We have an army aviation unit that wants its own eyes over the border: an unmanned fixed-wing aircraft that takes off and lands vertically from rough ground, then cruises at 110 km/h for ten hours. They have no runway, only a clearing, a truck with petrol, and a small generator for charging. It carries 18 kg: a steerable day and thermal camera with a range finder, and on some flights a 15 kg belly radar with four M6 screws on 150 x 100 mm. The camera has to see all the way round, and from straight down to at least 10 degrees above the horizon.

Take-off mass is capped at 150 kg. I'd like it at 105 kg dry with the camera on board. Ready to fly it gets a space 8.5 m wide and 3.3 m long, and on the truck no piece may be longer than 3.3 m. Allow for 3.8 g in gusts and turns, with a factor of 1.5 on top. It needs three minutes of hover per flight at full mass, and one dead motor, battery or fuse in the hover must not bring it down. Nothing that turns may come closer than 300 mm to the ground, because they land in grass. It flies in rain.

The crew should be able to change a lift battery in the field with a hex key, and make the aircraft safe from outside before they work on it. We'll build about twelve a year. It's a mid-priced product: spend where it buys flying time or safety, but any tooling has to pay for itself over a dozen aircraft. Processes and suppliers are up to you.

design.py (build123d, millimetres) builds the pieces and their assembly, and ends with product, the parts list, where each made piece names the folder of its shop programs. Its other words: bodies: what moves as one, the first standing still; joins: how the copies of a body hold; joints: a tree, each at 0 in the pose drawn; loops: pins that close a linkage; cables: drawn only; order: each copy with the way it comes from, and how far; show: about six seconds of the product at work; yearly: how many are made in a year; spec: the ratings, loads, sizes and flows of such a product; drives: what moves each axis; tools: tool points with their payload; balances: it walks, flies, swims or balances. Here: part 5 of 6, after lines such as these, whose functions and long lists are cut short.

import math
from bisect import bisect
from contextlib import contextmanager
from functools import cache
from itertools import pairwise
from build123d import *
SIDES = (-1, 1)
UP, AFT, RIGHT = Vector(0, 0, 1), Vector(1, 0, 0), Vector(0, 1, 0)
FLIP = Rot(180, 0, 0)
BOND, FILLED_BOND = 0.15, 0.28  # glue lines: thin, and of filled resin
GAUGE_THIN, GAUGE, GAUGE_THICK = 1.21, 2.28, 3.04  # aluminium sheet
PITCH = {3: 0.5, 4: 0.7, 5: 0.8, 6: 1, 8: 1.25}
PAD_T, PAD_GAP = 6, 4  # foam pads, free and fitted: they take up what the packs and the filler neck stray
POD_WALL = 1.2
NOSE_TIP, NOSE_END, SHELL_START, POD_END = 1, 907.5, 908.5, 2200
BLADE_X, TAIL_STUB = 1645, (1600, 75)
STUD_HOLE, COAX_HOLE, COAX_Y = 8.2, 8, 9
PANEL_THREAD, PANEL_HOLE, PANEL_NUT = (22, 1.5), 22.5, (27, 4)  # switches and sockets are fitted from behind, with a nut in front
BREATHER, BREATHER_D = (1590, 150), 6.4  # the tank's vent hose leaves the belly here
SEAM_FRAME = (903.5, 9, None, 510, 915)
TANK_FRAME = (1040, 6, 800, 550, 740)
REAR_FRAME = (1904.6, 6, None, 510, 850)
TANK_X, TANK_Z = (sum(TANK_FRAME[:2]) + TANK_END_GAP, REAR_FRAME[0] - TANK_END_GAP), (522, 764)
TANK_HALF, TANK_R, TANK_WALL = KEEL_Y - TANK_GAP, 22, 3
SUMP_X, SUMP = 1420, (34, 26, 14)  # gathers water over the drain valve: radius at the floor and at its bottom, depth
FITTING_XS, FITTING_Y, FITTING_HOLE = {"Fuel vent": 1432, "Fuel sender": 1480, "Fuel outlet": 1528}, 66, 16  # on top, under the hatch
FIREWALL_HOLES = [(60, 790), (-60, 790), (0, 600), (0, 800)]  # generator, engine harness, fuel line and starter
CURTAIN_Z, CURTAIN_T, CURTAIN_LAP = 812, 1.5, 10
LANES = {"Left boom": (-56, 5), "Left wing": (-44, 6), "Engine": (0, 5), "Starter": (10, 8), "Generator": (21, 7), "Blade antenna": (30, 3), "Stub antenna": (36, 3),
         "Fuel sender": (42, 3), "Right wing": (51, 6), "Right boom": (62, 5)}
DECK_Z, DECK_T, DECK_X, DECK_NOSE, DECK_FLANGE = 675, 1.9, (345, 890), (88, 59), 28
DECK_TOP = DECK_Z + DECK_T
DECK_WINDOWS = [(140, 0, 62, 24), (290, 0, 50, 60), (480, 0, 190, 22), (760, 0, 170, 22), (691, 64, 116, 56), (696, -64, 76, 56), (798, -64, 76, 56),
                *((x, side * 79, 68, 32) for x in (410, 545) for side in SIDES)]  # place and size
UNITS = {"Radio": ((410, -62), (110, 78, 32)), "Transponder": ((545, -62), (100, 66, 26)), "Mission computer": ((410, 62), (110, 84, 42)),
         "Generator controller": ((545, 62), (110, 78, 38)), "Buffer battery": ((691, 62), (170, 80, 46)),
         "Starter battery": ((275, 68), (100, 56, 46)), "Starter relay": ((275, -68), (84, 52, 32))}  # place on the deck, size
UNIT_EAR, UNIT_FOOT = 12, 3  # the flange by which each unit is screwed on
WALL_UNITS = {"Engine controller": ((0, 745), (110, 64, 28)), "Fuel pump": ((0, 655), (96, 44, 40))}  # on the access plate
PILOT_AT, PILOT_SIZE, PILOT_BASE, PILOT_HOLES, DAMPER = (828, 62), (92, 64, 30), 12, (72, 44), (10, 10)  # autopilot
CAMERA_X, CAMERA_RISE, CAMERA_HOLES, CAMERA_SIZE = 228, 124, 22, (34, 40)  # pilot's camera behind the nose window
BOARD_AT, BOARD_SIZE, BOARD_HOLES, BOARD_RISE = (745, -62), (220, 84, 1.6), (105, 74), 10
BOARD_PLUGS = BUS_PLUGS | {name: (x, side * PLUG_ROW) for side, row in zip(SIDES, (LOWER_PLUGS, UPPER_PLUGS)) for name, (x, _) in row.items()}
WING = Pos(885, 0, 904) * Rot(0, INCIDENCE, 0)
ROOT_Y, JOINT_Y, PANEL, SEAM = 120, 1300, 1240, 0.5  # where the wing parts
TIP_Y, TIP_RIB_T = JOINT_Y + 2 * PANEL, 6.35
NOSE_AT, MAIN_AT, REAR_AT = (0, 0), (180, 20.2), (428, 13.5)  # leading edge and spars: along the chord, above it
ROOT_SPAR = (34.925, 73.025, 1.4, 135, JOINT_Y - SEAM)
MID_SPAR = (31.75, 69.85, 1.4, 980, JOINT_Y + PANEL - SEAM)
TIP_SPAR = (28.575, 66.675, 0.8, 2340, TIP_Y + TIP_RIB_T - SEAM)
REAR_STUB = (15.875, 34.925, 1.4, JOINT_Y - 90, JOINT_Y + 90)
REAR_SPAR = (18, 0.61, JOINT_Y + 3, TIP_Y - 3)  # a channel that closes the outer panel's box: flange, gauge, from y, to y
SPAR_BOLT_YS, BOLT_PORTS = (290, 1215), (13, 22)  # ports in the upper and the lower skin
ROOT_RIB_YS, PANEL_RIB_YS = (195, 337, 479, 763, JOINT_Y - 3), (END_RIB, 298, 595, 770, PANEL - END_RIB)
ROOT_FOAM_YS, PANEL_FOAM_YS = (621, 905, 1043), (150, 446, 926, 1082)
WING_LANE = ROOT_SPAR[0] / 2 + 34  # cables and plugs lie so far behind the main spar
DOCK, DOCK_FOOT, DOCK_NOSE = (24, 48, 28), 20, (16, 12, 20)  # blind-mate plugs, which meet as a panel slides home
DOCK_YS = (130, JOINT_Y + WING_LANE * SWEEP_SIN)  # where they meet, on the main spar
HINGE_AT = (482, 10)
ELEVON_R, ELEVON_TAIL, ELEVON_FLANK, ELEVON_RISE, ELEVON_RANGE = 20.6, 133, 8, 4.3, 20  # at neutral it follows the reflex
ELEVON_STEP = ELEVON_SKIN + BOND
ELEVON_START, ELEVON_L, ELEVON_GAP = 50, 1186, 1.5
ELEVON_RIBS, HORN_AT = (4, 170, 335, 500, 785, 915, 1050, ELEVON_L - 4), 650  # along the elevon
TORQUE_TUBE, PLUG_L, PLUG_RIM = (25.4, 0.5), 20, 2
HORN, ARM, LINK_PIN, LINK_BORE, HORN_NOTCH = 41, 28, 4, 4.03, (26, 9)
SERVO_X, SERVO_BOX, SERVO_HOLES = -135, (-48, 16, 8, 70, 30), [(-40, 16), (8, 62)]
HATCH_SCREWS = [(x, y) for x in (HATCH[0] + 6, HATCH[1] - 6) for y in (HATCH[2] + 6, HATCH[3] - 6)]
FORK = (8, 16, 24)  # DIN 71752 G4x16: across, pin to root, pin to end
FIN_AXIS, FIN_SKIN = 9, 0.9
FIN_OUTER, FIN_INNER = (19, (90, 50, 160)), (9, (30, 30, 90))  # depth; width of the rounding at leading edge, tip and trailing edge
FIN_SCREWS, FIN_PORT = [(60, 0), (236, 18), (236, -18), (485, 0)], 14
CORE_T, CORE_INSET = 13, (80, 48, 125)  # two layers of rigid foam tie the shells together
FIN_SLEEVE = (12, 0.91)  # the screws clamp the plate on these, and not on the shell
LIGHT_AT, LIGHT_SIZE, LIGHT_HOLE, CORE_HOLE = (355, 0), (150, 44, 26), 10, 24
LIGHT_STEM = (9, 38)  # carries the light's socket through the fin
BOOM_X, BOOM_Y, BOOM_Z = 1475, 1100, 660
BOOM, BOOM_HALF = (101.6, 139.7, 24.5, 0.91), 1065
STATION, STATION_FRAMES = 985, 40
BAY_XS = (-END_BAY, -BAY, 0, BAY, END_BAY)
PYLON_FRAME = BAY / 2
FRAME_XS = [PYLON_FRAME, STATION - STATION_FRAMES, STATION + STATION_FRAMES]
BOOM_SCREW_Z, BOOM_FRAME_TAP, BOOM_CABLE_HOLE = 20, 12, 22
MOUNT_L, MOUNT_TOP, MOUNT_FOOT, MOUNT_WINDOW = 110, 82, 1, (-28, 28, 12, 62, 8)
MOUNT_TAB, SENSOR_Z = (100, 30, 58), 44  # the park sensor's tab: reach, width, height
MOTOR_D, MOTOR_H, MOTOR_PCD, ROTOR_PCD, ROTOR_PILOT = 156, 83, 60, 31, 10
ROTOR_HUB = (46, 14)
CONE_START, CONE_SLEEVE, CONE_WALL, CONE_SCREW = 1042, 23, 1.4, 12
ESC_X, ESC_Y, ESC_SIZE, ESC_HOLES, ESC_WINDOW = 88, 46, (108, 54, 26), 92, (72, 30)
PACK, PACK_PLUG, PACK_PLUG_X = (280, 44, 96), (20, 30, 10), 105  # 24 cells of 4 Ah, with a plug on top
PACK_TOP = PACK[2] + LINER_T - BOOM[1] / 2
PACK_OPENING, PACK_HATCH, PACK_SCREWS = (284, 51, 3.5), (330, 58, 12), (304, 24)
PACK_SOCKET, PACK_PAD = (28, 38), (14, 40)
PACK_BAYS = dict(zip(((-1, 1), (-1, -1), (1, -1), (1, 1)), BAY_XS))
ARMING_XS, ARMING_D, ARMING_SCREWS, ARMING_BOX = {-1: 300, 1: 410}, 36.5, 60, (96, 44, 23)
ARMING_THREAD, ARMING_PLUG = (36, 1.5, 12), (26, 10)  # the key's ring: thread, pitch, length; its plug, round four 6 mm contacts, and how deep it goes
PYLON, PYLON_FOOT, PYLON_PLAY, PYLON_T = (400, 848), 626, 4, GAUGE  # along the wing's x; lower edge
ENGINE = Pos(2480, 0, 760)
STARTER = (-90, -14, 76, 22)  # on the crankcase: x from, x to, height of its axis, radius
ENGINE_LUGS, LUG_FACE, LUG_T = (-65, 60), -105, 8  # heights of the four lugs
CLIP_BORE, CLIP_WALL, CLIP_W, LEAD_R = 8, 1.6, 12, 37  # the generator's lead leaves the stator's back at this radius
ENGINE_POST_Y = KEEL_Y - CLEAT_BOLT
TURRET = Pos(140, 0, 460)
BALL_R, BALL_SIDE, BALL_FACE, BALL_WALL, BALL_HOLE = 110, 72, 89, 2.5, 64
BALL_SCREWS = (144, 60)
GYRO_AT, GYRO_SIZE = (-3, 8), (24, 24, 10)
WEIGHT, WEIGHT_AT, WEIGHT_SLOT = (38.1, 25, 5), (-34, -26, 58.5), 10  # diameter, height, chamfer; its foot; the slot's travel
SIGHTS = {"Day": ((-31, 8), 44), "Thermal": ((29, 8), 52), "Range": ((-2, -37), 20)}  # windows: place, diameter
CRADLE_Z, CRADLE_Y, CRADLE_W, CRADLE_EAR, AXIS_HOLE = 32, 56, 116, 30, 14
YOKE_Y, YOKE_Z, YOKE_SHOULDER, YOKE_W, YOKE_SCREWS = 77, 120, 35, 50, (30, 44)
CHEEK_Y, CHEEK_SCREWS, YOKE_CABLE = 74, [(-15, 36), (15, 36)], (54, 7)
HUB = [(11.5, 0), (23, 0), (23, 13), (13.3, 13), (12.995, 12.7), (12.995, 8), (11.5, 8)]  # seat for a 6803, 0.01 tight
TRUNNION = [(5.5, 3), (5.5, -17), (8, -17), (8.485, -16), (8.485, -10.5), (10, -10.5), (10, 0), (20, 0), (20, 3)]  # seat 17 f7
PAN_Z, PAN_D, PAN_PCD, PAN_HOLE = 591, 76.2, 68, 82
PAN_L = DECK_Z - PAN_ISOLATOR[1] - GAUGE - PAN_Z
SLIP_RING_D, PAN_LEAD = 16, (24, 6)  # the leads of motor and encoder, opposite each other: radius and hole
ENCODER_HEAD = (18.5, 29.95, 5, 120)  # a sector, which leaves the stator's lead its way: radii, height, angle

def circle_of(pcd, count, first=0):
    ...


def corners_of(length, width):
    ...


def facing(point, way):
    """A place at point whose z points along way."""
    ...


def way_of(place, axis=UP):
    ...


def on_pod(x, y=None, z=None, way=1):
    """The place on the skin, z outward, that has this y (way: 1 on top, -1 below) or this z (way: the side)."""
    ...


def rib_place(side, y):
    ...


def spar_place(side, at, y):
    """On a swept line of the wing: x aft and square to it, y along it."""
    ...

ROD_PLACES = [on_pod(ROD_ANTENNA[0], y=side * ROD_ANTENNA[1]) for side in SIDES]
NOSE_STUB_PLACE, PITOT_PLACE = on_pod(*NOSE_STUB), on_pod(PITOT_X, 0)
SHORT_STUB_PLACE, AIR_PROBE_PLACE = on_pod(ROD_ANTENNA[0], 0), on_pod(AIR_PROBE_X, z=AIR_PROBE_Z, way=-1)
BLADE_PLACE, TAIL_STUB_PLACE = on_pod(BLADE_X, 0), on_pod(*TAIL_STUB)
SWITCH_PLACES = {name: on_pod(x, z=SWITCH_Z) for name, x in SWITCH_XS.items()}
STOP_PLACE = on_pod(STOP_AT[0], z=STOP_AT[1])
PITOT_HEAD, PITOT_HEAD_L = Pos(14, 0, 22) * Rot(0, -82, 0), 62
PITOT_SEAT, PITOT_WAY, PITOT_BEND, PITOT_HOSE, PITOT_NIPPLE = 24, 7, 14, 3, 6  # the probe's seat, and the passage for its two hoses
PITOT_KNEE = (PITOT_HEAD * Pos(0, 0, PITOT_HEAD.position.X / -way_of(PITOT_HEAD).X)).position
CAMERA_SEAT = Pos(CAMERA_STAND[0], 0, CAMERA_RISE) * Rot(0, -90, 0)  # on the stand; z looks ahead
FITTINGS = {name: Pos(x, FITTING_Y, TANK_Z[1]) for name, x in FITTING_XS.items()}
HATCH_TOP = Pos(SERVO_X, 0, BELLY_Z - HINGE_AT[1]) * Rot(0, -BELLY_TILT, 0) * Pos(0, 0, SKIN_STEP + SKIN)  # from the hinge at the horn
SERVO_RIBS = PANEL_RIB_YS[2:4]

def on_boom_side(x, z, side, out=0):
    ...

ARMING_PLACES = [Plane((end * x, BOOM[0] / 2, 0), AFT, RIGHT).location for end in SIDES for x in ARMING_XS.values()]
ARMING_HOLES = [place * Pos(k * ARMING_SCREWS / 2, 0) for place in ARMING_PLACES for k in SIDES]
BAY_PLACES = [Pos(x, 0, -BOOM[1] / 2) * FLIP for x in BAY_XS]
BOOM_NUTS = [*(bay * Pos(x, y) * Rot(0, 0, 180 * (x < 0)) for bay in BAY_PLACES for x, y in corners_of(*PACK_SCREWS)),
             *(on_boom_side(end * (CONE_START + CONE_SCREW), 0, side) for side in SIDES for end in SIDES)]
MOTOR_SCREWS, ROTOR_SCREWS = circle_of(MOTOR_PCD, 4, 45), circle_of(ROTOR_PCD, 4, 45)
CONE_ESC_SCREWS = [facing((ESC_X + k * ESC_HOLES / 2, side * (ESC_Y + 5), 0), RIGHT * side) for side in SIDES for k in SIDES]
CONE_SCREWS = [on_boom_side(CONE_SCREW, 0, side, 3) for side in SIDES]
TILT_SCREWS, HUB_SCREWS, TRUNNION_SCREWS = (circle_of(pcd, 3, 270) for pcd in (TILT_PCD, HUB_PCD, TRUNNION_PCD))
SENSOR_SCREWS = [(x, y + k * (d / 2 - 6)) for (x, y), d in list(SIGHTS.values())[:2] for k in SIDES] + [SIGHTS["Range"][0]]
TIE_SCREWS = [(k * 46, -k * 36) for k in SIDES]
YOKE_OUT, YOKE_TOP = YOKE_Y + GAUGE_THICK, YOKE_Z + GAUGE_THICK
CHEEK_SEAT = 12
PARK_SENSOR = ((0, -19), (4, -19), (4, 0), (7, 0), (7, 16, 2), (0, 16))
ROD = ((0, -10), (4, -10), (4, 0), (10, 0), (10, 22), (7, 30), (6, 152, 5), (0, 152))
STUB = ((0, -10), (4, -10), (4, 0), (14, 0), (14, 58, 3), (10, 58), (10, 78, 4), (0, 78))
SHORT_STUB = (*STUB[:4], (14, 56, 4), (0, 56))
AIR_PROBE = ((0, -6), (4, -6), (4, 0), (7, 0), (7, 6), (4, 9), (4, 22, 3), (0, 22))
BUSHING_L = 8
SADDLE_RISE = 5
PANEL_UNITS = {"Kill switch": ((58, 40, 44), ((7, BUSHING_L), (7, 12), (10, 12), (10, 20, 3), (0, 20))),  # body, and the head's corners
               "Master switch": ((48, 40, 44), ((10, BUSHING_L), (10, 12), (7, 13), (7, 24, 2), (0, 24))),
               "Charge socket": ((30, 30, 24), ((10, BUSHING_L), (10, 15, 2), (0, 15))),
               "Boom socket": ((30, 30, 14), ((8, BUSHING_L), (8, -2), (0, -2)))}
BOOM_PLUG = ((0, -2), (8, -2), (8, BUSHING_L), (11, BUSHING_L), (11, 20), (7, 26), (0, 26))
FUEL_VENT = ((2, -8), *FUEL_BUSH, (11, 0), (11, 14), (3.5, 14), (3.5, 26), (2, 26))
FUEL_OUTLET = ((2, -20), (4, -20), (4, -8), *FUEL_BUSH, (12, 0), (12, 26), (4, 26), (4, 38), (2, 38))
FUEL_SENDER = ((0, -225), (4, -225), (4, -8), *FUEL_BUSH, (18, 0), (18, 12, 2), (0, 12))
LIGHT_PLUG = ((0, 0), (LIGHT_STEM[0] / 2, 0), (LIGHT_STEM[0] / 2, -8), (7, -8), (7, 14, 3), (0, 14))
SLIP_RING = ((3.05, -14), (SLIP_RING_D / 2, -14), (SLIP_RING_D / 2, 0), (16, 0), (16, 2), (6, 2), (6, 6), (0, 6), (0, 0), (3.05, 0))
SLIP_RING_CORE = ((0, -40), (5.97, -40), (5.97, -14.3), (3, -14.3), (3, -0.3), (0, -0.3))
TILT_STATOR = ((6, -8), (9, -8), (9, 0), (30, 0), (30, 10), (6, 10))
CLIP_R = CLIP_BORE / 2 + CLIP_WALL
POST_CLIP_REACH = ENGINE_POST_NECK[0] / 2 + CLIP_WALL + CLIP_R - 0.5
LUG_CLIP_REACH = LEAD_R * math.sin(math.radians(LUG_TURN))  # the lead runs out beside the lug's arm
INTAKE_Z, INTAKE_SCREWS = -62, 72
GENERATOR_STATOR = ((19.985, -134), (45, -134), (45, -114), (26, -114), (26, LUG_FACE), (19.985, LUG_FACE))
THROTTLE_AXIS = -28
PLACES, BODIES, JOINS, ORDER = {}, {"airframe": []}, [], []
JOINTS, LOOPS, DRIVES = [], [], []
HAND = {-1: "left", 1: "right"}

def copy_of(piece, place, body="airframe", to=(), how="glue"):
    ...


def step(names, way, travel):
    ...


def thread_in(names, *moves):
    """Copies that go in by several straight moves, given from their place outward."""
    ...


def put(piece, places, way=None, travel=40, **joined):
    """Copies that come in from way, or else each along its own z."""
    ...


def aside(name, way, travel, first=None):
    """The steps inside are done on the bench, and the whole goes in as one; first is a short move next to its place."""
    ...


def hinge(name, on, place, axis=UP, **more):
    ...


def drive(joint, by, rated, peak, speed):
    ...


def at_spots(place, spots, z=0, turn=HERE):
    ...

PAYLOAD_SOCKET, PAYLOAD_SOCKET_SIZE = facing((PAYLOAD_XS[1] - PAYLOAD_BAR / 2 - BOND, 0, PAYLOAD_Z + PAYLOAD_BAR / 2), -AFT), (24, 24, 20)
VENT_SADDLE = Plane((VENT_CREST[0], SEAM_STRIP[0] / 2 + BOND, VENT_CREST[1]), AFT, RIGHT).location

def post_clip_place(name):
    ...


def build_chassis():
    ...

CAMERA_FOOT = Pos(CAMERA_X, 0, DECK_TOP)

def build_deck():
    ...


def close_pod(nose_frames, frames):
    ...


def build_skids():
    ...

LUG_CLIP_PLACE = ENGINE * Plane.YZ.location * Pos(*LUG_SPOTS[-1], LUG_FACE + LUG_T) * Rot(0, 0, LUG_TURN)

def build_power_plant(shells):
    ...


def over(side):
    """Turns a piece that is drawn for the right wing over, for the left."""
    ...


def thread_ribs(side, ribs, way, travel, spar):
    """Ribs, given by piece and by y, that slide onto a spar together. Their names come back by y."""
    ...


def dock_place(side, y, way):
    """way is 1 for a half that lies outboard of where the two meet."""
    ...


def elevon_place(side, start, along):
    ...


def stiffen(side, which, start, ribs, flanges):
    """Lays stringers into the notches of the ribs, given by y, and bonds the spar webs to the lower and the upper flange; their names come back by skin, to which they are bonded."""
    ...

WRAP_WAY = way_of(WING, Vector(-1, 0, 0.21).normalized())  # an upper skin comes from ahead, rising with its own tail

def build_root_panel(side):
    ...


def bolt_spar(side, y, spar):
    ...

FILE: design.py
def build_elevon(side, start, name, spar):
    line = spar_place(side, HINGE_AT, start)
    out = way_of(line, RIGHT * side)
    along = lambda y: elevon_place(side, start, ELEVON_START + y)
    put("Elevon rest", line * Pos(0, side * (ELEVON_START + ELEVON_L / 2), 0), way_of(line, AFT), 20, to=spar)
    with aside(name, way_of(line, AFT), 60):
        shaft = put("Torque tube", facing(along(PLUG_RIM).position, out), body=name)
        ribs = put("Horn", along(HORN_AT), out, ELEVON_L, body=name, to=shaft)
        for k in SIDES:
            ribs += put("Elevon rib", [along(y) for y in ELEVON_RIBS if k * (y - HORN_AT) > 0], out * k, ELEVON_L / 2, body=name, to=shaft)
        ends = [facing(along(0).position, -out), facing(along(ELEVON_L).position, out)]
        put("Hinge plug", ends, travel=25, body=name, to=shaft)
        middle = along(ELEVON_L / 2)
        bottom = put("Elevon bottom", middle, -way_of(middle), 60, body=name, to=ribs)
        edge = put("Trailing strip", middle * Pos(0, 0, ELEVON_STEP / 2), body=name, to=bottom)
        put("Elevon top", middle, way_of(middle * Rot(0, ELEVON_FLANK + 2, 0), -AFT), 180, body=name, to=ribs + bottom + edge)
        blocks = []
        for end, place in zip(("inboard", "outboard"), ends):
            with aside(f"{name}'s {end} block", way_of(place), 20):
                block = put(f"{HAND[side].title()} {end} block", rib_place(side, start), to=spar)
                put("Hinge bush", place * Pos(0, 0, ELEVON_GAP) * FLIP, travel=15, to=block)
            blocks += block
        put("Hinge screw", ends, travel=70, body=name)
    hinge(name, "airframe", line * Pos(0, side * (ELEVON_START + HORN_AT), 0), RIGHT, range=[-ELEVON_RANGE, ELEVON_RANGE])
    return blocks


def horn_place(side, start):
    return spar_place(side, HINGE_AT, start) * Pos(0, side * (ELEVON_START + HORN_AT), 0)


def hatch_place(side, start, rise):
    """y runs inboard on both wings."""
    return horn_place(side, start) * HATCH_TOP * Pos(0, 0, rise) * over(-side)


ARM_PIN, HORN_PIN = (HATCH_TOP * Pos(0, 0, SERVO_BOX[4] / 2 - ARM)).position, Vector(0, 0, -HORN)
ROD_L = 105

def build_servo(side, start, name):
    horn, arm, rod = horn_place(side, start), f"{name} servo", f"{name} pushrod"
    axis = horn * HATCH_TOP * Pos(0, 0, SERVO_BOX[4] / 2)
    run = (HORN_PIN - ARM_PIN).normalized()
    forks = [horn * Plane(pin, RIGHT.cross(way), way).location for pin, way in ((ARM_PIN, run), (HORN_PIN, -run))]
    with aside(arm, -way_of(axis), 70):
        servo = step([copy_of("Servo", hatch_place(side, start, SERVO_BOX[4] / 2)), copy_of("Servo arm", axis * Rot(0, 0, 180 * (side > 0)), arm)], UP, 40)
        put("Servo hatch", hatch_place(side, start, -GAUGE_THIN / 2), -way_of(axis), 40)
        put("Screw M3x8", at_spots(axis, [(x, -side * y) for x, y in SERVO_HOLES], -SERVO_BOX[4] / 2 - GAUGE_THIN, FLIP), travel=12)
    put("Screw M3x6", at_spots(axis, [(x, -side * y) for x, y in HATCH_SCREWS], -SERVO_BOX[4] / 2 - GAUGE_THIN, FLIP), travel=10)
    with aside(rod, -way_of(forks[0], AFT) * way_of(forks[0], AFT).Z, 30):
        put("Pushrod", forks[0] * Pos(0, 0, ((HORN_PIN - ARM_PIN).length + ROD_L) / 2), body=rod)
        for fork in forks:
            put("Thin nut M4", fork * Pos(0, 0, FORK[2]), -way_of(fork), 20, body=rod)
            put("Fork", fork, -way_of(fork), 20, body=rod)
    pins = [fork * facing((0, 0, 0), RIGHT) * Pos(0, 0, FORK[0] / 2) for fork in forks]
    put("Fork pin", pins, travel=12, body=rod)
    for pin in pins:
        put("E-clip", clip := pin * Pos(0, 0, -FORK[0] - 0.72), -way_of(clip, AFT), 6, body=rod)
    hinge(arm, "airframe", axis, RIGHT)
    hinge(rod, arm, horn * Pos(ARM_PIN), RIGHT)
    LOOPS.append({"between": [rod, name], "at": list((horn * Pos(HORN_PIN)).position), "axis": list(way_of(horn, RIGHT))})
    drive(name, servo, 5 * HORN / ARM, 9 * HORN / ARM, 220 * ARM / HORN)


def fin_place(side):
    return rib_place(side, TIP_Y + TIP_RIB_T / 2) * Pos(0, side * (TIP_RIB_T / 2 + FIN_SLEEVE[1] - FIN_SKIN + FIN_INNER[0]), FIN_AXIS) * Rot(-side * 90, 0, 0)


PANELS = {"inner": JOINT_Y, "outer": JOINT_Y + PANEL}


def build_outer_panel(side):
    out, normal, hand = way_of(spar_place(side, MAIN_AT, 0), RIGHT * side), way_of(WING), HAND[side].title()
    with aside(f"{HAND[side]} outer panel", out, 400):
        mid = put("Mid spar", spar_place(side, MAIN_AT, MID_SPAR[3]) * over(side))
        ys, foam = ({which: [start + y for y in row] for which, start in PANELS.items()} for row in (PANEL_RIB_YS, PANEL_FOAM_YS))
        ribs = thread_ribs(side, {"Joint rib": ys["inner"][:1], "Mid rib": ys["inner"][1:], "Mid foam rib": foam["inner"]}, out, 1350, mid)
        put("Wing socket", dock_place(side, DOCK_YS[1], 1), way_of(WING, AFT), 10, to=mid)
        tip = put("Tip spar", spar_place(side, MAIN_AT, TIP_SPAR[3]) * over(side), out, 250, to=mid)
        ribs |= thread_ribs(side, {"Outer rib": ys["outer"], "Outer foam rib": foam["outer"]}, out, 1350, tip)
        JOINS.append([ribs[ys["outer"][0]], ribs[ys["inner"][-1]], "glue"])
        rear = put("Rear spar", spar_place(side, REAR_AT, sum(REAR_SPAR[2:]) / 2), way_of(WING, AFT), 40, to=[*ribs.values()][1:])
        put("Rear stub", spar_place(side, REAR_AT, REAR_STUB[3]) * over(side), -out, 120, to=[*rear, ribs[ys["inner"][0]]])
        for which, start in reversed(PANELS.items()):
            name = f"{HAND[side]} {which} elevon"
            own = {y: ribs[y] for y in ys[which] + foam[which]}
            strips = stiffen(side, which, start, own, 2 * (mid if which == "inner" else tip))
            held = [*own.values(), *rear, *build_elevon(side, start, name, rear)]
            with aside(f"{HAND[side]} {which} bottom skin", -normal, 60):
                bottom = put(f"{hand} panel bottom", spar_place(side, NOSE_AT, start), to=held + strips[False])
                put("Hatch ring", hatch_place(side, start, GAUGE / 2), normal, 30, to=bottom + [ribs[start + y] for y in SERVO_RIBS])
            put(f"{hand} panel top", spar_place(side, NOSE_AT, start), WRAP_WAY, 550, to=held + strips[True] + bottom)
            build_servo(side, start, name)
        put("Tip rib", rib_place(side, TIP_Y + TIP_RIB_T / 2), out, 20, to=[*tip, ribs[ys["outer"][-1]]])
    bolt_spar(side, SPAR_BOLT_YS[1], ROOT_SPAR)
    fin = fin_place(side)
    with aside(f"{HAND[side]} fin", way_of(fin), 60):
        inner = put("Inner fin shell", fin * FLIP)
        plate = put("Fin plate", fin * Pos(0, 0, FIN_SKIN - FIN_INNER[0]), to=inner)
        put("Fin sleeve", at_spots(fin, FIN_SCREWS, FIN_SKIN - FIN_INNER[0], FLIP), travel=10, to=plate)
        middle = fin * Pos(0, 0, (FIN_OUTER[0] - FIN_INNER[0]) / 2)
        core = put("Fin core", middle * Pos(0, 0, -CORE_T), to=inner)
        outer = put("Outer fin shell", fin, to=inner + put("Fin core", middle, to=core))
        light = fin * Pos(*LIGHT_AT, FIN_OUTER[0] + BOND)
        base = copy_of("Light base", light, to=outer)
        step([base, copy_of("Light lens", light, to=[base])], way_of(fin), 45)
        put("Light plug", light * FLIP * Pos(0, 0, LIGHT_STEM[1]), travel=15, to=[base], how="press")  # its lead has the slack to come out of the wing
    put("Screw M6x10", at_spots(fin, FIN_SCREWS, FIN_SKIN + GAUGE_THIN - FIN_INNER[0]), travel=45)


def boom_place(side):
    """Both booms turn their arming sockets inboard."""
    return Pos(BOOM_X, side * BOOM_Y, BOOM_Z) * Rot(0, 0, 180 * (side > 0))


def mount_place(side, end, level):
    """x points at the boom's near end, z away from the boom."""
    return Pos(BOOM_X + end * STATION, side * BOOM_Y, BOOM_Z) * Rot(0, 0, 180 * (end < 0)) * over(level)


def cone_place(side, end):
    return Pos(BOOM_X + end * CONE_START, side * BOOM_Y, BOOM_Z) * Rot(0, 0, 180 * (end < 0))


def rotor_name(side, end, level):
    return f"{'front' if end < 0 else 'rear'} {HAND[side]} {'upper' if level > 0 else 'lower'} rotor"


def fit_cradles(bay, shell):
    for end in SIDES:
        seat = bay * Rot(0, 0, 180 * (end < 0))
        with aside(f"cradle {len(PLACES.get('Pack cradle', [])) + 1}", -UP, BOOM[1] + 10, first=-AFT * end * 40):
            cradle = put("Pack cradle", seat, to=shell)
            put("Pack pad", seat * Pos(PACK[0] / 2 - PACK_PAD[0] / 2 - 1, 0, PACK_TOP + PAD_GAP) * FLIP, travel=110, to=cradle)
            if end > 0:
                put("Pack socket", seat * Pos(PACK_PLUG_X, 0, PACK_TOP + 1), -UP, 40, to=cradle)


def build_boom(side):
    """All that lies in the boom is fitted and wired through its five openings and its two ends. A pack comes out under four screws."""
    boom, middle = boom_place(side), Pos(BOOM_X, side * BOOM_Y, BOOM_Z)
    bays = [middle * Pos(x, 0, 0) for x in PACK_BAYS.values()]
    with aside(f"{HAND[side]} boom", -way_of(WING), 220):
        shell = put("Boom", boom)
        for x in FRAME_XS:  # a jig on the wall's holes stops each frame
            for end in SIDES:
                put("Boom frame", middle * Pos(end * x, 0, 0), AFT * end, BOOM_HALF - x + 10, to=shell)
        for hole in BOOM_NUTS:  # a hand reaches each from the nearest opening or end
            seat = boom * hole * Pos(0, 0, -BOOM[3] - BOND) * FLIP
            x = seat.position.X - BOOM_X
            way_out = [AFT * math.copysign(40, min((bay - x for bay in BAY_XS), key=abs)), -UP * 20] if way_of(seat).Z > 0.5 else [AFT * math.copysign(30, x)]
            thread_in([copy_of("Nutplate", seat, to=shell)], way_of(seat) * 10, *way_out)
        top = boom * Pos(0, 0, BOOM[1] / 2 - BOOM[3])
        socket = put("Boom socket", top, -UP, BOOM[1] + 20)
        put("Panel nut", top * Pos(0, 0, BOOM[3]), travel=10)
        put("Boom plug", top, travel=15, to=socket, how="press")  # plugged with the boom held under the pylon, on its slack lead
        seats = [boom * place * Pos(0, 0, -BOOM[3]) for place in ARMING_PLACES]
        thread_in([copy_of("Arming socket", seat) for seat in seats], -way_of(seats[0]) * (BOOM[0] - ARMING_THREAD[2]) / 2, -UP * BOOM[1])
        put("Screw M4x8", [boom * hole for hole in ARMING_HOLES], travel=15)
        put("Arming key", seats, travel=30)
        for bay in bays:
            fit_cradles(bay, shell)
        put("Lift pack", [bay * Pos(0, 0, PACK_TOP - PACK[2] / 2) for bay in bays], -UP, PACK[2] + 20)
        for bay in BAY_PLACES:
            with aside(f"pack hatch {len(PLACES.get('Pack hatch', [])) + 1}", -UP, 10):
                hatch = put("Pack hatch", boom * bay)
                put("Hatch liner", boom * bay * FLIP, travel=10, to=hatch)
        put("Screw M4x8", [place for bay in BAY_PLACES for place in at_spots(boom * bay, corners_of(*PACK_SCREWS), BOOM[3])], travel=15)
        put("Lead bush", [mount_place(side, end, level) * Pos(0, 0, BOOM[1] / 2 + BOND) for end in SIDES for level in SIDES], travel=10, to=shell)
        put(f"{HAND[side].title()} ramp", WING * Pos(0, side * BOOM_Y, 0), UP, 60, to=shell)
    plates = [middle * on_boom_side(x, z, k, PYLON_T + 0.05) for k in SIDES for x, z in corners_of(2 * PYLON_FRAME, 2 * BOOM_SCREW_Z)]
    put("Screw M5x16", plates, travel=20)
    for end in SIDES:
        cone = cone_place(side, end)
        with aside(f"cone {len(PLACES.get('Boom cone', [])) + 1}", AFT * end, 40):
            put("Boom cone", cone)
            put("Motor controller", [cone * Plane((ESC_X, k * ESC_Y, 0), AFT, RIGHT * k).location for k in SIDES], -AFT * end, 160)
            put("Screw M3x10", [cone * place for place in CONE_ESC_SCREWS], travel=20)
        put("Screw M4x10", [cone * place for place in CONE_SCREWS], travel=15)
        for level in SIDES:
            build_lift_drive(side, end, level)


def build_lift_drive(side, end, level):
    mount, name = mount_place(side, end, level), rotor_name(side, end, level)
    motor, sensor = mount * Pos(0, 0, MOUNT_TOP), mount * facing((MOUNT_TAB[0], 0, MOUNT_TOP + SENSOR_Z), AFT)
    with aside(name, UP * level, 110):
        put("Motor mount", mount)
        put("Park sensor", sensor, travel=25)
        put("Thin nut M8", sensor * Pos(0, 0, -GAUGE_THICK) * FLIP, travel=20)
        pair = step([copy_of("Motor stator", motor), copy_of("Motor bell", motor, name)], UP * level, 80)
        put("Screw M5x12", at_spots(motor, MOTOR_SCREWS, -GAUGE_THICK, FLIP), travel=15)
    put("Screw M5x16", [mount * on_boom_side(k * STATION_FRAMES, BOOM_SCREW_Z, face, GAUGE_THICK + 0.05) for face in SIDES for k in SIDES], travel=20)
    hub = Pos((motor * Pos(0, 0, MOTOR_H + ROTOR_HUB[1] * (level < 0))).position)
    put("Lift rotor CCW" if side * end * level > 0 else "Lift rotor CW", hub, UP * level, 25, body=name)
    put("Rotor plate", motor * Pos(0, 0, MOTOR_H + ROTOR_HUB[1]), travel=10, body=name)
    put("Cap screw M4x25", at_spots(motor, ROTOR_SCREWS, MOTOR_H + ROTOR_HUB[1] + GAUGE_THICK), travel=30, body=name)
    hinge(name, "airframe", hub)
    drive(name, pair, 10, 16, 5300 * 6)


def build_turret():
    def on_axis(side, y, spots=((0, 0),)):
        return [TURRET * Plane((x, side * y, z), AFT * side, -RIGHT * side).location * FLIP for x, z in spots]

    put("Yoke", TURRET, -UP, 30, body="pan")
    put("Screw M4x10", at_spots(TURRET, corners_of(*YOKE_SCREWS), YOKE_Z, FLIP), travel=15, body="pan")
    with aside("ball", -UP, 240):
        cradle = put("Camera cradle", TURRET, body="tilt")
        put("Gyro", TURRET * Pos(*GYRO_AT, CRADLE_Z + GAUGE_THICK + BOND), travel=15, body="tilt", to=cradle)
        bolt = TURRET * Pos(*WEIGHT_AT[:2])
        put("Hex bolt M6x50", bolt * Pos(0, 0, CRADLE_Z) * FLIP, travel=60, body="tilt")
        put("Lock nut M6", bolt * Pos(0, 0, CRADLE_Z + GAUGE_THICK), travel=55, body="tilt")
        put("Thin nut M6", TURRET * Pos(WEIGHT_AT) * FLIP, UP, 35, body="tilt")
        put("Balance weight", TURRET * Pos(WEIGHT_AT), travel=30, body="tilt")
        joint = TURRET * Pos(0, 10 - YOKE_Y, 0) * Rot(90, 0, 0)
        motor = step([copy_of("Tilt stator", joint, "pan"), copy_of("Tilt rotor", joint, "tilt")], -RIGHT, 30)
        put("Screw M3x8", [place * FLIP for place in on_axis(-1, CRADLE_Y - GAUGE_THICK, TILT_SCREWS)], travel=12, body="tilt")
        seat = TURRET * Pos(0, CRADLE_Y, 0) * Rot(-90, 0, 0) * Rot(0, 0, 180)
        put("Cradle grommet", seat * FLIP, travel=10, body="tilt")
        hub = put("Bearing hub", seat, travel=20, body="tilt")
        put("Cap screw M3x16", at_spots(seat, HUB_SCREWS, HUB[2][1]), travel=20, body="tilt")
        ring = seat * Pos(0, 0, HUB[-1][1])
        step([copy_of("Tilt bearing outer", ring, "tilt", hub, "press"), copy_of("Tilt bearing inner", ring, "pan")], RIGHT, 15)
        for name, (spot, _) in SIGHTS.items():
            put(f"{name} sight", TURRET * Pos(*spot, CRADLE_Z), -UP, 80, body="tilt")
        put("Screw M4x10", at_spots(TURRET, SENSOR_SCREWS, CRADLE_Z + GAUGE_THICK), travel=15, body="tilt")
        back = put("Ball back", TURRET, UP, 120, body="tilt")
        put("Screw M3x10", at_spots(TURRET, TIE_SCREWS, CRADLE_Z + GAUGE_THICK + 6), travel=70, body="tilt")
        with aside("ball's face", -UP, 100):
            face = put("Ball face", TURRET, body="tilt")
            put("Ball gasket", [TURRET * Rot(0, 0, turn) for turn in (0, 180)], travel=10, body="tilt", to=face)
            for name, (spot, _) in SIGHTS.items():
                put(f"{name} pane", TURRET * Pos(*spot, BALL_WALL - BALL_FACE), travel=90, body="tilt", to=face)
        put("Tapping screw 3.5x16", at_spots(TURRET, corners_of(*BALL_SCREWS), 5), travel=90, body="tilt")
        for piece, side in zip(("Motor seal", "Hub seal"), SIDES):
            put(piece, on_axis(side, BALL_SIDE), travel=10, body="tilt", to=back)
    put("Screw M3x8", on_axis(-1, YOKE_OUT, TILT_SCREWS), travel=12, body="pan")
    stub = TURRET * Pos(0, YOKE_OUT, 0) * Rot(-90, 0, 0) * Rot(0, 0, 180)
    put("Trunnion", stub, travel=20, body="pan")
    put("Screw M3x6", at_spots(stub, TRUNNION_SCREWS, TRUNNION[0][1]), travel=10, body="pan")
    for side in SIDES:
        put("Yoke cheek", TURRET * Rot(0, 0, 180 * (side < 0)), RIGHT * side, 30, body="pan")
        put("Cap screw M3x16", on_axis(side, YOKE_OUT + CHEEK_SEAT, CHEEK_SCREWS), travel=35, body="pan")
    hinge("tilt", "pan", TURRET, RIGHT, range=[0, 110])
    drive("tilt", motor, 0.5, 1.5, 90)


def build_aircraft():
    frames = build_chassis()
    build_deck()
    shells = close_pod(*frames)
    build_turret()
    build_skids()
    build_power_plant(shells)
    for side in SIDES:
        build_root_panel(side)
        build_boom(side)
        build_outer_panel(side)


build_aircraft()


# ---- Cables and hoses
RED, BLUE, COAX, HOSE = "red rubber", "blue rubber", "#b08a5a plastic", "#d8c040 plastic"
SHEATH = "black rubber"
CABLES = []
LEAD_OUT, DECK_LANE, TANK_LANE, BOOM_LANE = 17, 760, 797, (33, 46)  # in a boom: beside the packs, and over them


def at(place, x=0, y=0, z=0):
    return (place * Pos(x, y, z)).position


def cable(d, finish, *corners, body="airframe"):
    """Straight runs between corners, which it rounds. A corner on another body is (body, point)."""
    stops = [corner if isinstance(corner, tuple) and isinstance(corner[0], str) else (body, Vector(corner)) for corner in corners]
    runs = [b - a for (_, a), (_, b) in zip(stops, stops[1:])]
    through = [(*stops[0], runs[0])]
    for k, ((owner, point), before, after) in enumerate(zip(stops[1:], runs, runs[1:])):
        room = min(before.length * (0.48 if k else 0.9), after.length * (0.48 if k < len(runs) - 2 else 0.9))
        cut = min(max(5 * d * math.tan(math.radians(before.get_angle(after)) / 2), d), room)
        through += [(owner, point - before.normalized() * cut, before), (owner, point + after.normalized() * cut, after)]
    through.append((*stops[-1], runs[-1]))
    CABLES.append({"d": d, "finish": finish, "through": [[owner, list(point), list(way.normalized())] for owner, point, way in through]})


def lead(point, way, lane, out=LEAD_OUT):
    """Out of a socket, and up or down to a lane over the deck."""
    bend = Vector(point) + way * out
    return [Vector(point), *([bend] if abs(way.Z) < 0.99 else []), Vector(bend.X, bend.Y, DECK_LANE + 6 * lane)]


def socket(name, along, lane, out=LEAD_OUT):
    (x, y), (_, width, high) = UNITS[name]
    way = RIGHT * -math.copysign(1, y)
    return lead(Vector(x + along, y, DECK_TOP + high / 2) + way * width / 2, way, lane, out)


def plug(name, lane, across=0):
    x, y = BOARD_PLUGS[name]
    return lead(at(Pos(*BOARD_AT, DECK_Z + BOARD_RISE), x, y + across, BOARD_SIZE[2]), UP, lane)


def switch(name, along, lane):
    """Out of the top of a switch, and up beside the skin."""
    body, place = PANEL_UNITS[name][0], (SWITCH_PLACES | {"Kill switch": STOP_PLACE})[name]
    return lead(at(place, along, 0, -body[2] / 2 - POD_WALL) + UP * body[1] / 2, UP, lane)


def pilot_socket(along, lane):
    return lead((PILOT_AT[0] + along, PILOT_AT[1] - PILOT_SIZE[1] / 2, DECK_TOP + DAMPER[1] + 6), -RIGHT, lane)


def aft_of_deck(name):
    """Through the curtain, over the tank frame and under the joiners."""
    y = LANES[name][0]
    return [(SEAM_FRAME[0] - 20, y, CURTAIN_Z), (TANK_FRAME[0] + 25, y, CURTAIN_Z), (TANK_FRAME[0] + 90, y, TANK_LANE)]


def under_skin(place, depth):
    return [at(place, z=1 - depth), at(place, z=-depth - 30)]


def wire_supply():
    """The 28 V bus runs in single cores of 6 mm2, a red and a black one."""
    for k, finish in zip(SIDES, (SHEATH, RED)):
        cable(5, finish, *plug("Generator controller", 2 + k, -3.6 * k), *socket("Generator controller", 7 + 3 * k, 2 + k)[::-1])
        cable(5, finish, *socket("Buffer battery", 7 + 3 * k, -1 + k), *switch("Master switch", -13 + 3 * k, -1 + k)[::-1])
        cable(5, finish, *switch("Master switch", 3 * k, 4 + k), *plug("Master switch", 4 + k, 3.6 * k)[::-1])
    for name, along, lane in (("Buffer battery", -3, 1), ("Starter battery", 3, 11)):
        cable(4, SHEATH, *socket(name, -8, lane), *switch("Charge socket", along, lane)[::-1])
    cable(8, RED, *socket("Starter battery", 5, -1, 24), *socket("Starter relay", -8, -1, 24)[::-1])
    cable(3, SHEATH, *plug("Engine", 10, 3), *socket("Starter relay", 0, 10)[::-1])
    cable(7, RED, *switch("Kill switch", 0, 7), (BOARD_AT[0] - 45, 120, DECK_LANE + 6 * 7), *plug("Kill switch", 7)[::-1])


def wire_deck():
    for lane, name in enumerate(("Radio", "Transponder", "Mission computer")):
        cable(4, SHEATH, *plug(name, lane), *socket(name, 9, lane)[::-1])
    cable(3, SHEATH, *plug("Generator signal", 0), *socket("Generator controller", -1, 0)[::-1])
    cable(5, SHEATH, *plug("Autopilot", 0), *pilot_socket(-30, 0)[::-1])
    cable(3, BLUE, *pilot_socket(-15, 5), *socket("Mission computer", 3, 5)[::-1])
    cable(3, BLUE, socket("Mission computer", -3, 0)[0], socket("Radio", 3, 0)[0])
    cable(3, SHEATH, *(at(CAMERA_FOOT * CAMERA_SEAT, 0, -CAMERA_SIZE[0] / 2 - out, 20) for out in (0, 25)), (DECK_X[0], -20, DECK_LANE - 12), *socket("Mission computer", -9, -2)[::-1])
    payload = at(PAYLOAD_SOCKET, z=PAYLOAD_SOCKET_SIZE[2] / 2) + UP * PAYLOAD_SOCKET_SIZE[0] / 2
    for d, finish, start, x, y in ((4, SHEATH, plug("Payload", -2), DECK_WINDOWS[3][0], -4), (3, BLUE, socket("Mission computer", 12, -4), DECK_WINDOWS[2][0] + 40, 4)):
        cable(d, finish, *start, (x, y, start[-1].Z), (x, y, DECK_Z - 60), (payload.X, y, DECK_Z - 60), payload + RIGHT * y)
    for place, along in zip(ROD_PLACES, (-9, -3)):
        cable(3, COAX, *under_skin(place, -ROD[0][1]), *socket("Radio", along, 8)[::-1])
    cable(3, COAX, *under_skin(NOSE_STUB_PLACE, -STUB[0][1]), *socket("Transponder", 3, 8)[::-1])
    cable(3, COAX, *under_skin(SHORT_STUB_PLACE, -SHORT_STUB[0][1]), *pilot_socket(24, 14)[::-1])
    cable(2, SHEATH, *under_skin(AIR_PROBE_PLACE, -AIR_PROBE[0][1]), (CAMERA_X - 60, -45, DECK_LANE), (DECK_X[0], -45, DECK_LANE + 80), *pilot_socket(32, 16)[::-1])
    for name, place, depth, along in (("Stub antenna", TAIL_STUB_PLACE, -STUB[0][1], -3), ("Blade antenna", on_pod(BLADE_X, COAX_Y), 0, -9)):
        start = under_skin(place, depth)
        cable(3, COAX, *start, (start[1].X - 40, LANES[name][0], TANK_LANE), *aft_of_deck(name)[::-1], *socket("Transponder", along, 7)[::-1])
    mast = PITOT_PLACE * Pos(0, 0, BOND)
    for k in SIDES:  # total and static pressure
        y = k * PITOT_HOSE / 2
        cable(PITOT_HOSE, HOSE, at(mast * PITOT_HEAD, 0, y, PITOT_HEAD_L - PITOT_SEAT - PITOT_NIPPLE), at(mast, 0, y, PITOT_KNEE.Z), at(mast, 0, y, -50), *pilot_socket(3 * k, 12)[::-1])
    sender, y = at(FITTINGS["Fuel sender"], z=FUEL_SENDER[-1][1]), LANES["Fuel sender"][0]
    cable(3, SHEATH, sender, (sender.X, sender.Y, TANK_LANE), (sender.X - 40, y, TANK_LANE), *aft_of_deck("Fuel sender")[::-1], *pilot_socket(15, 6)[::-1])


def wire_turret():
    x = TURRET.position.X
    top = PAN_Z + PAN_L + GAUGE + SLIP_RING[6][1]
    cable(4, SHEATH, *plug("Turret", 6), *socket("Mission computer", -12, 6)[::-1])
    cable(4, SHEATH, (x, 3, top), (x, 3, DECK_TOP + 40), (CAMERA_X, 34, DECK_TOP + 40), (DECK_X[0] - 30, 0, DECK_LANE + 18), *socket("Mission computer", 0, 3)[::-1])
    cable(4, BLUE, (x, -3, top), (x, -3, DECK_TOP + 34), (CAMERA_X, -34, DECK_TOP + 34), (DECK_X[0] - 20, -8, DECK_LANE + 6), *socket("Mission computer", 6, 1)[::-1])
    for side, start, lane in ((1, 42, 0), (-1, 42 + ENCODER_HEAD[2], -1)):  # the stator's three phases, and the encoder
        rise, at_cap = DECK_TOP + 22 - 2 * side, x + side * PAN_LEAD[0]
        cable(3, SHEATH, (at_cap, 0, PAN_Z + start), (at_cap, 0, rise), (at_cap + 25, 22 + 4 * side, rise), (CAMERA_X, 30 + 4 * side, rise), (DECK_X[0] - 20, 12, DECK_LANE + 6 * lane),
              *socket("Mission computer", -6 + 4 * lane, lane)[::-1])

    def down_leg(side):
        corners = [(2, PAN_Z + PAN_L + GAUGE + SLIP_RING_CORE[0][1] - TURRET.position.Z), (2, YOKE_Z - 4), (YOKE_OUT - YOKE_SHOULDER - 2, YOKE_Z - 4), (YOKE_Y - 2.5, YOKE_Z - YOKE_SHOULDER - 0.5)]
        return [at(TURRET, 0, side * y, z) for y, z in corners]

    cable(3, SHEATH, *down_leg(-1), at(TURRET, 0, 2.5 - YOKE_Y, TILT_STATOR[3][0]), body="pan")
    outside = [(YOKE_Y - 2.5, YOKE_CABLE[0] + 3), (YOKE_OUT + 4, YOKE_CABLE[0] - 5), (YOKE_OUT + 12, 25), (YOKE_OUT + 12, 0), (CRADLE_Y + 10, 0)]
    (x, y), d = SIGHTS["Thermal"]
    inside = [("tilt", at(TURRET, *point)) for point in ((0, CRADLE_Y - 14, 0), (x - 4, CRADLE_Y - 8, 0), (x + 5, y + d / 2 + 1, 0))]
    cable(3, SHEATH, *down_leg(1), *(at(TURRET, 0, y, z) for y, z in outside), *inside, body="pan")
    gyro, edge = CRADLE_Z + GAUGE_THICK + GYRO_SIZE[2] / 2, CRADLE_W / 2 + 10
    cable(2, BLUE, *(at(TURRET, u, y, z) for u, z in ((GYRO_AT[0] + GYRO_SIZE[0] / 2, gyro), (edge, gyro), (edge, 20), (x + d / 2 + 1, 20))), body="tilt")
    for name, side in (("Day", 1), ("Range", -1)):
        (u, v), size = SIGHTS[name]
        corners = [(x, y + side * (d / 2 + 1), 22), (x, side * (CRADLE_Y - 10), 22), (u, side * (CRADLE_Y - 10), 22), (u, v + side * (size / 2 + 1), 22)]
        cable(3, SHEATH, *(at(TURRET, *point) for point in (corners if side > 0 else [*corners[:1], (x, v, 22), (u + size / 2 + 1, v, 22)])), body="tilt")

def wire_engine():
    (generator, harness, fuel, starter), wall = FIREWALL_HOLES, POD_END
    control, pump = (Pos(wall + GAUGE + size[2] / 2, y, z) for (y, z), size in WALL_UNITS.values())
    (control_l, control_w), (pump_l, pump_w) = ((length - 2 * UNIT_EAR, width) for _, (length, width, _) in WALL_UNITS.values())
    intake = ENGINE * Pos(0, 0, INTAKE_Z)

    def past_tank(name):
        return REAR_FRAME[0], LANES[name][0], TANK_LANE

    def through(hole, reach):
        return [(wall - reach, *hole), (wall + reach, *hole)]

    def clipped(name, reach):
        """Through a post's clip, from the firewall aft."""
        return [at(post_clip_place(name), POST_CLIP_REACH, 0, k * reach) for k in SIDES]

    # The generator's lead leaves behind the bell, is clipped to a lug, and takes the engine's sway in a loop that ends at the post's clip
    beyond = at(LUG_CLIP_PLACE, 36, -LUG_CLIP_REACH, CLIP_R - 0.2)
    cable(7, SHEATH, at(ENGINE, GENERATOR_STATOR[2][1], LEAD_R), (beyond.X, LEAD_R, ENGINE.position.Z), beyond, beyond - AFT * 45 - UP * 14, *clipped("Generator", 22)[::-1],
          *through(generator, 30)[::-1], past_tank("Generator"), *aft_of_deck("Generator")[::-1], *socket("Generator controller", -8, 9, 25)[::-1])
    cable(8, RED, *socket("Starter relay", 8, 8, 24), *aft_of_deck("Starter"), past_tank("Starter"), *through(starter, 36), *clipped("Starter", 28),
          at(ENGINE, LUG_FACE, -70, STARTER[2] + 14), *(at(ENGINE, STARTER[0] + 40, -y, STARTER[2]) for y in (62, STARTER[3])))
    cable(5, SHEATH, *plug("Engine", 5), *aft_of_deck("Engine"), past_tank("Engine"), *through(harness, 45),
          at(control, 30, -60, control_w / 2 + 50), at(control, 0, -10, control_w / 2 + 50), at(control, 0, -10, control_w / 2))
    cable(3, SHEATH, at(control, z=-control_w / 2), at(pump, z=pump_w / 2))
    cable(3, SHEATH, at(control, 0, -9, -control_w / 2), at(control, 0, -9, -control_w / 2 - 16), at(control, 70, -40, -control_w / 2 - 20), at(intake, 0, -50, THROTTLE_AXIS),
          at(intake, 42, -50, THROTTLE_AXIS), at(intake, 42, -20, THROTTLE_AXIS))
    over_starter = STARTER[2] + STARTER[3] + 14
    cable(3, SHEATH, at(control, 0, 9, control_w / 2), at(control, 0, 9, control_w / 2 + 45), at(ENGINE, -180, 9, over_starter), at(ENGINE, 30, 9, over_starter),
          at(ENGINE, 30, 9, 55))  # the crank pickup
    outlet, vent = FITTINGS["Fuel outlet"], FITTINGS["Fuel vent"]
    floor = TANK_Z[0] + TANK_WALL + 4
    cable(7, HOSE, at(outlet, z=FUEL_OUTLET[0][1]), (outlet.position.X, FITTING_Y, floor + 100), (outlet.position.X, 30, floor), (SUMP_X + 2 * SUMP[0], 30, floor))
    belly = on_pod(*BREATHER, way=-1)
    inside = at(belly, z=-16)
    crest = [at(VENT_SADDLE, x, 0, SADDLE_RISE) for x in (40, -60)]
    cable(6, HOSE, at(vent, z=FUEL_VENT[-1][1]), at(vent, z=100), *crest, (crest[1].X, ENGINE_POST_Y, TANK_Z[1] + 150), (BREATHER[0], ENGINE_POST_Y, TANK_Z[1] + 104),
          (inside.X, inside.Y, TANK_Z[1] + 30), inside, at(belly, z=10))
    for side in SIDES:
        cable(6, RED, at(control, y=side * control_l / 2), at(control, y=side * (control_l / 2 + 35)), at(ENGINE, -90, side * 285), at(ENGINE, 0, side * 285), at(ENGINE, 0, side * 250))
    cable(7, HOSE, at(outlet, z=FUEL_OUTLET[-1][1]), at(outlet, z=70), (REAR_FRAME[0] - 40, 50, TANK_LANE + 12), (REAR_FRAME[0] + 70, 50, TANK_LANE + 12),
          *through(fuel, 50), at(pump, 40, -pump_l, -35), at(pump, 0, -pump_l, 0), at(pump, 0, -pump_l / 2, 0))
    cable(7, HOSE, at(pump, 0, pump_l / 2, 0), at(pump, 0, pump_l + 10, 0), *clipped("Petrol", 30), at(intake, -125, 40, -40), at(intake, -95, 0, -14), at(intake, -58, 0, -14))


def in_wing(side, y, aft=0, along=0):
    return at(spar_place(side, MAIN_AT, y), WING_LANE + aft, side * along)


def wire_wing(side):
    hand = HAND[side].title()

    def at_dock(k, way, aft=0, out=0):
        return at(dock_place(side, DOCK_YS[k], way), WING_LANE + aft, DOCK[1] + out)

    for name, lane, aft in ((f"{hand} wing", 3, -5), (f"{hand} boom", 4, 5)):
        y, d = LANES[name]
        turn = at_dock(0, -1, aft, 45)
        cable(d, SHEATH if aft < 0 else BLUE, *plug(name, lane), *aft_of_deck(name)[:2], (turn.X + 10 * aft / 5, side * 20 + y, TANK_LANE + 15), turn, at_dock(0, -1, aft))
    cable(6, SHEATH, at_dock(0, 1, -5), at_dock(1, -1, -5))
    link = []  # each servo has its own supply and pulse line; CAN runs on from the inner one to the outer, and ends there in its terminator
    for start, aft in zip(PANELS.values(), (6, 0)):
        servo = horn_place(side, start) * HATCH_TOP * Pos(SERVO_BOX[0], -side * (SERVO_BOX[2] + SERVO_BOX[3]) / 2, SERVO_BOX[4] / 2)
        cable(4, SHEATH, at_dock(1, 1, aft), in_wing(side, start + PANEL_RIB_YS[2] + 5, aft), at(servo, -35, -side * 6), at(servo, 0, -side * 6))
        link += [at(servo, 0, side * 6), at(servo, -30, side * 6), in_wing(side, start + PANEL_RIB_YS[3 - bool(link)] - 20, 6)][::-1 if link else 1]
    cable(3, BLUE, *link)
    light = fin_place(side) * Pos(*LIGHT_AT, FIN_OUTER[0] + BOND - LIGHT_STEM[1] - LIGHT_PLUG[-1][1])
    cable(3, SHEATH, at_dock(1, 1, -5), in_wing(side, TIP_Y - 62, -5), at(light, -45, 0, -45), at(light, 40, 0, -45), at(light, 40, 0, -22), at(light, z=-22), at(light))

    def along_boom(end, z):
        """From the boom's middle to the upper motor's controller, outboard of the packs."""
        mount, y = mount_place(side, end, 1), side * end * BOOM_LANE[0]
        return [at(mount, PYLON_FRAME - STATION - 60, y, z), at(mount, STATION_FRAMES + 10, y, z), at(mount, ESC_END - 20, 0, -22), at(mount, ESC_END + 20, 0, -22),
                at(mount, ESC_END + 20, ESC_Y - ESC_SIZE[2], -22)]

    top = Pos(BOOM_X, side * BOOM_Y, BOOM_Z + BOOM[1] / 2 - BOOM[3])
    cable(5, BLUE, at_dock(0, 1, 5), in_wing(side, BOOM_Y - 20, 5), at(top, 60, 0, 100), at(top, 60, 0, 60), at(top, z=60), at(top, z=BOOM_PLUG[-1][1]))
    tail = -PANEL_UNITS["Boom socket"][0][2]
    cable(4, BLUE, at(top, z=tail), at(top, z=tail - 18), at(top, -50, side * BOOM_LANE[0], tail - 18), *along_boom(-1, -22))
    cable(4, BLUE, *(point - UP * 5 for point in [*along_boom(-1, -22)[::-1], *along_boom(1, -22)]))


ESC_END = CONE_START + ESC_X - ESC_SIZE[0] / 2 - STATION  # the controller's terminals, from the motor's axis


def wire_lift_drive(side, end, level):
    """Pack, arming socket, controller, motor and park sensor; x runs outward from the motor's axis."""
    mount, inboard, inner = mount_place(side, end, level), -side * end * level, ESC_Y - ESC_SIZE[2]
    lane, over_packs = BOOM_LANE

    def lay(d, finish, *corners):
        cable(d, finish, *(at(mount, *corner) for corner in corners))

    arming, pack = Pos(BOOM_X + end * ARMING_XS[level], side * BOOM_Y, BOOM_Z), PACK_BAYS[end, level] + PACK_PLUG_X - end * ARMING_XS[level]
    way, wall, start = math.copysign(1, pack), -side * (BOOM[0] / 2 - BOOM[3] - ARMING_BOX[2] / 2), abs(pack) - PACK_SOCKET[0] / 2
    for d, finish, y, x in ((8, SHEATH, 11, -36), (8, RED, 0, -22), (3, BLUE, -9, -8)):
        corners = [(way * start, side * y, over_packs), (way * min(start - 20, 40), side * y, over_packs), (way * x, wall, over_packs), (way * x, wall, ARMING_BOX[1] / 2)]
        cable(d, finish, *(at(arming, *corner) for corner in corners))
    for finish, z in ((SHEATH, 4.5), (RED, 13.5)):
        x, under = ARMING_XS[level] - STATION, z + ARMING_BOX[1] / 2 + 14  # the lower motor's pair passes under the other socket
        out = [(x + ARMING_BOX[0] / 2, z)] if level > 0 else [(x - z, ARMING_BOX[1] / 2), (x - z, under), (x + 250, under), (x + 330, z)]
        across = [(-STATION_FRAMES - 30, -lane, z), (-STATION_FRAMES + 20, lane, z)] if inboard < 0 else []
        lay(8, finish, *((u, inboard * lane, v) for u, v in out), *across, (ESC_END, lane, z))
    for k, (x, y) in enumerate(circle_of(10, 3, 60)):
        lay(6, SHEATH, (ESC_END, inner + 4, 21 - 7 * k), (ESC_END - 30, inner + 4, 21 - 7 * k), (x, y, 21 - 7 * k), (x, y, MOUNT_TOP + 10))
    tail, gap = (MOUNT_TAB[0] + PARK_SENSOR[-1][1], 0, MOUNT_TOP + SENSOR_Z), MOUNT_TOP - GAUGE_THICK - 2.3
    lay(2, BLUE, tail, (tail[0] + 12, 0, tail[2]), (tail[0] + 12, -22, MOUNT_TOP + 10), (MOUNT_L / 2 + 18, -24, gap + 1), (MOUNT_L / 2 - 12, -12, gap - 1), (7, 0, gap - 1), (7, 0, 36),
        (ESC_END - 10, 8, 22), (ESC_END + 10, 8, 22), (ESC_END + 10, inner, 22))
    if level > 0:
        lay(3, BLUE, (ESC_END + 45, inner, 0), (ESC_END + 45, -inner, 0))


def wire_aircraft():
    wire_supply()
    wire_deck()
    wire_turret()
    wire_engine()
    for side in SIDES:
        wire_wing(side)
        for end in SIDES:
            for level in SIDES:
                wire_lift_drive(side, end, level)


wire_aircraft()


AL5052, AL6061, AL6061_T4, AL7075 = "aluminium 5052-H32", "aluminium 6061-T6", "aluminium 6061-T4", "aluminium 7075-T6"
STAINLESS, BRASS = "stainless steel 304", "brass C360"
PC, PET, ACRYLIC, NYLON, HDPE, PLY, SPRUCE, RUBBER, FOAM, FR4 = "PC", "PET", "acrylic", "PA12", "HDPE", "plywood", "spruce", "rubber NBR", "foam", "FR4"
GREY, MID_GREY, DARK, SOOT, CARBON = "#d3d9e0 paint", "#8a94a4 paint", "#34353b paint", "#232327 paint", "#1d1d20 paint"
BARE, BLACK, PLASTIC, TYRE, SPONGE = "aluminium", "black anodised", "black plastic", "black rubber", "black foam"
SMOKE, NATURAL, GREEN = "#2a2630 clear plastic", "#e6e4dc plastic", "green plastic"
LIFT_MOTOR = "brushless outrunner motor 156 mm, 89 V, 5 kW, 9 kW peak, with index magnet"
SERVO = "brushless servo 28 V 5 N m, 9 N m peak, with steel gears and 28 mm arm"
TWIN = "two-stroke opposed twin engine 183 cc 11 kW, air-cooled, with geared starter 28 V 500 W (40 N m at the crank)"
GENERATOR = "generator 28 V 800 W"
THROTTLE = "throttle body 28 mm with beaded spigot, injector and servo motor"
PAN_MOTOR = "frameless torque motor 60x16, 28 V"
TILT_MOTOR = "hollow-shaft gimbal motor 60x21 with absolute encoder, 28 V"
ENCODER = "absolute ring encoder 19 bit"
CAPSULE = "capsule slip ring, 18 circuits"
LIGHT = "LED navigation and strobe light 28 V 6 W"


def made(name, material, finish):
    return {"folder": name.lower().replace(" ", "_"), "material": material, "finish": finish}


def standard(name):
    return {"bought": name}


def bought(name, grams, finish, threads=None, **more):
    return {"bought": name, "grams": grams, "finish": finish, **({"threads": threads} if threads else {}), **more}


def tapped(d, spots, start, end, pitch=None):
    return [{"male": False, "d": d, "pitch": pitch or PITCH[d], "from": [x, y, start], "to": [x, y, end]} for x, y in spots]


def stud(d, start, end, pitch=None):
    return [{**thread, "male": True} for thread in tapped(d, [(0, 0)], start, end, pitch)]


BUSHING = stud(PANEL_THREAD[0], 0, BUSHING_L, PANEL_THREAD[1])
MADE = {
    "Nose cover": (PC, GREY),
    "Nose tub": (PC, GREY),
    "Left shell": (PET, GREY),
    "Right shell": (PET, GREY),
    "Fuel hatch": (NYLON, GREY),
    "Neck seal": (FOAM, SPONGE),
    "Payload hatch": (NYLON, GREY),
    "Nose window": (ACRYLIC, SMOKE),
    "Left vent": (NYLON, MID_GREY),
    "Right vent": (NYLON, MID_GREY),
    "Cover lug": (AL5052, BARE),
    "Pitot mast": (NYLON, GREY),
    "Nose frame": (PLY, CARBON),
    "Seam frame": (PLY, GREY),
    "Tank frame": (PLY, CARBON),
    "Rear frame": (PLY, CARBON),
    "Front spine": (PLY, CARBON),
    "Rear spine": (PLY, CARBON),
    "Front keelson": (PLY, CARBON),
    "Bay curtain": (RUBBER, TYRE),
    "Keel": (AL6061, BARE),
    "Longeron": (AL6061, BARE),
    "Keel post": (AL6061, BARE),
    "Cleat": (AL7075, BARE),
    "Bearer": (AL6061, BARE),
    "Turret beam": (AL6061, BARE),
    "Payload bar": (AL6061, BARE),
    "Tank pad": (FOAM, SPONGE),
    "Firewall": (AL6061, BARE),
    "Access plate": (AL6061, BARE),
    "Deck": (AL5052, BARE),
    "Camera stand": (AL5052, BLACK),
    "Power board": (FR4, GREEN),
    "Tank": (HDPE, NATURAL),
    "Skid bar": (AL6061, BARE),
    "Skid post": (AL6061, BLACK),
    "Skid cap": (AL6061, BLACK),
    "Hoop": (AL7075, BLACK),
    "Skid tee": (AL6061, BLACK),
    "Runner": (AL6061, BLACK),
    "Left root top": (AL6061, GREY),
    "Left root bottom": (AL6061, GREY),
    "Left panel top": (AL6061, GREY),
    "Left panel bottom": (AL6061, GREY),
    "Right root top": (AL6061, GREY),
    "Right root bottom": (AL6061, GREY),
    "Right panel top": (AL6061, GREY),
    "Right panel bottom": (AL6061, GREY),
    "Main joiner": (AL7075, BARE),
    "Rear joiner": (AL6061, BARE),
    "Root spar": (AL7075, BARE),
    "Mid spar": (AL7075, BARE),
    "Torque rib": (AL6061, BARE),
    "Tip spar": (AL6061, BARE),
    "Root rear spar": (AL6061, BARE),
    "Rear spar": (AL6061, BARE),
    "Rear stub": (AL6061, BARE),
    "Root rib": (PLY, CARBON),
    "Joint rib": (PLY, CARBON),
    "Mid rib": (PLY, CARBON),
    "Outer rib": (PLY, CARBON),
    "Root foam rib": (FOAM, NATURAL),
    "Mid foam rib": (FOAM, NATURAL),
    "Outer foam rib": (FOAM, NATURAL),
    "Inner pylon plate": (AL6061, DARK),
    "Outer pylon plate": (AL6061, DARK),
    "Tip rib": (AL6061, GREY),
    "Port flap": (RUBBER, TYRE),
    "Elevon top": (AL6061, GREY),
    "Elevon bottom": (AL6061, GREY),
    "Trailing strip": (SPRUCE, GREY),
    "Elevon rib": (PLY, CARBON),
    "Horn": (AL6061, BARE),
    "Torque tube": (AL6061, BARE),
    "Hinge plug": (AL6061, BARE),
    "Elevon rest": (NYLON, NATURAL),
    "Left inboard block": (NYLON, GREY),
    "Left outboard block": (NYLON, GREY),
    "Right inboard block": (NYLON, GREY),
    "Right outboard block": (NYLON, GREY),
    "Servo hatch": (AL5052, GREY),
    "Hatch ring": (AL6061, BARE),
    "Outer fin shell": (PC, GREY),
    "Inner fin shell": (PC, GREY),
    "Fin core": (FOAM, NATURAL),
    "Fin plate": (AL6061, BARE),
    "Boom": (AL6061, DARK),
    "Boom frame": (AL6061, BARE),
    "Motor mount": (AL5052, BLACK),
    "Rotor plate": (AL6061, BLACK),
    "Boom cone": (NYLON, DARK),
    "Pack cradle": (NYLON, NATURAL),
    "Pack pad": (FOAM, SPONGE),
    "Pack hatch": (AL6061, DARK),
    "Left ramp": (NYLON, DARK),
    "Right ramp": (NYLON, DARK),
    "Engine post": (AL6061, BARE),
    "Header": (STAINLESS, STAINLESS),
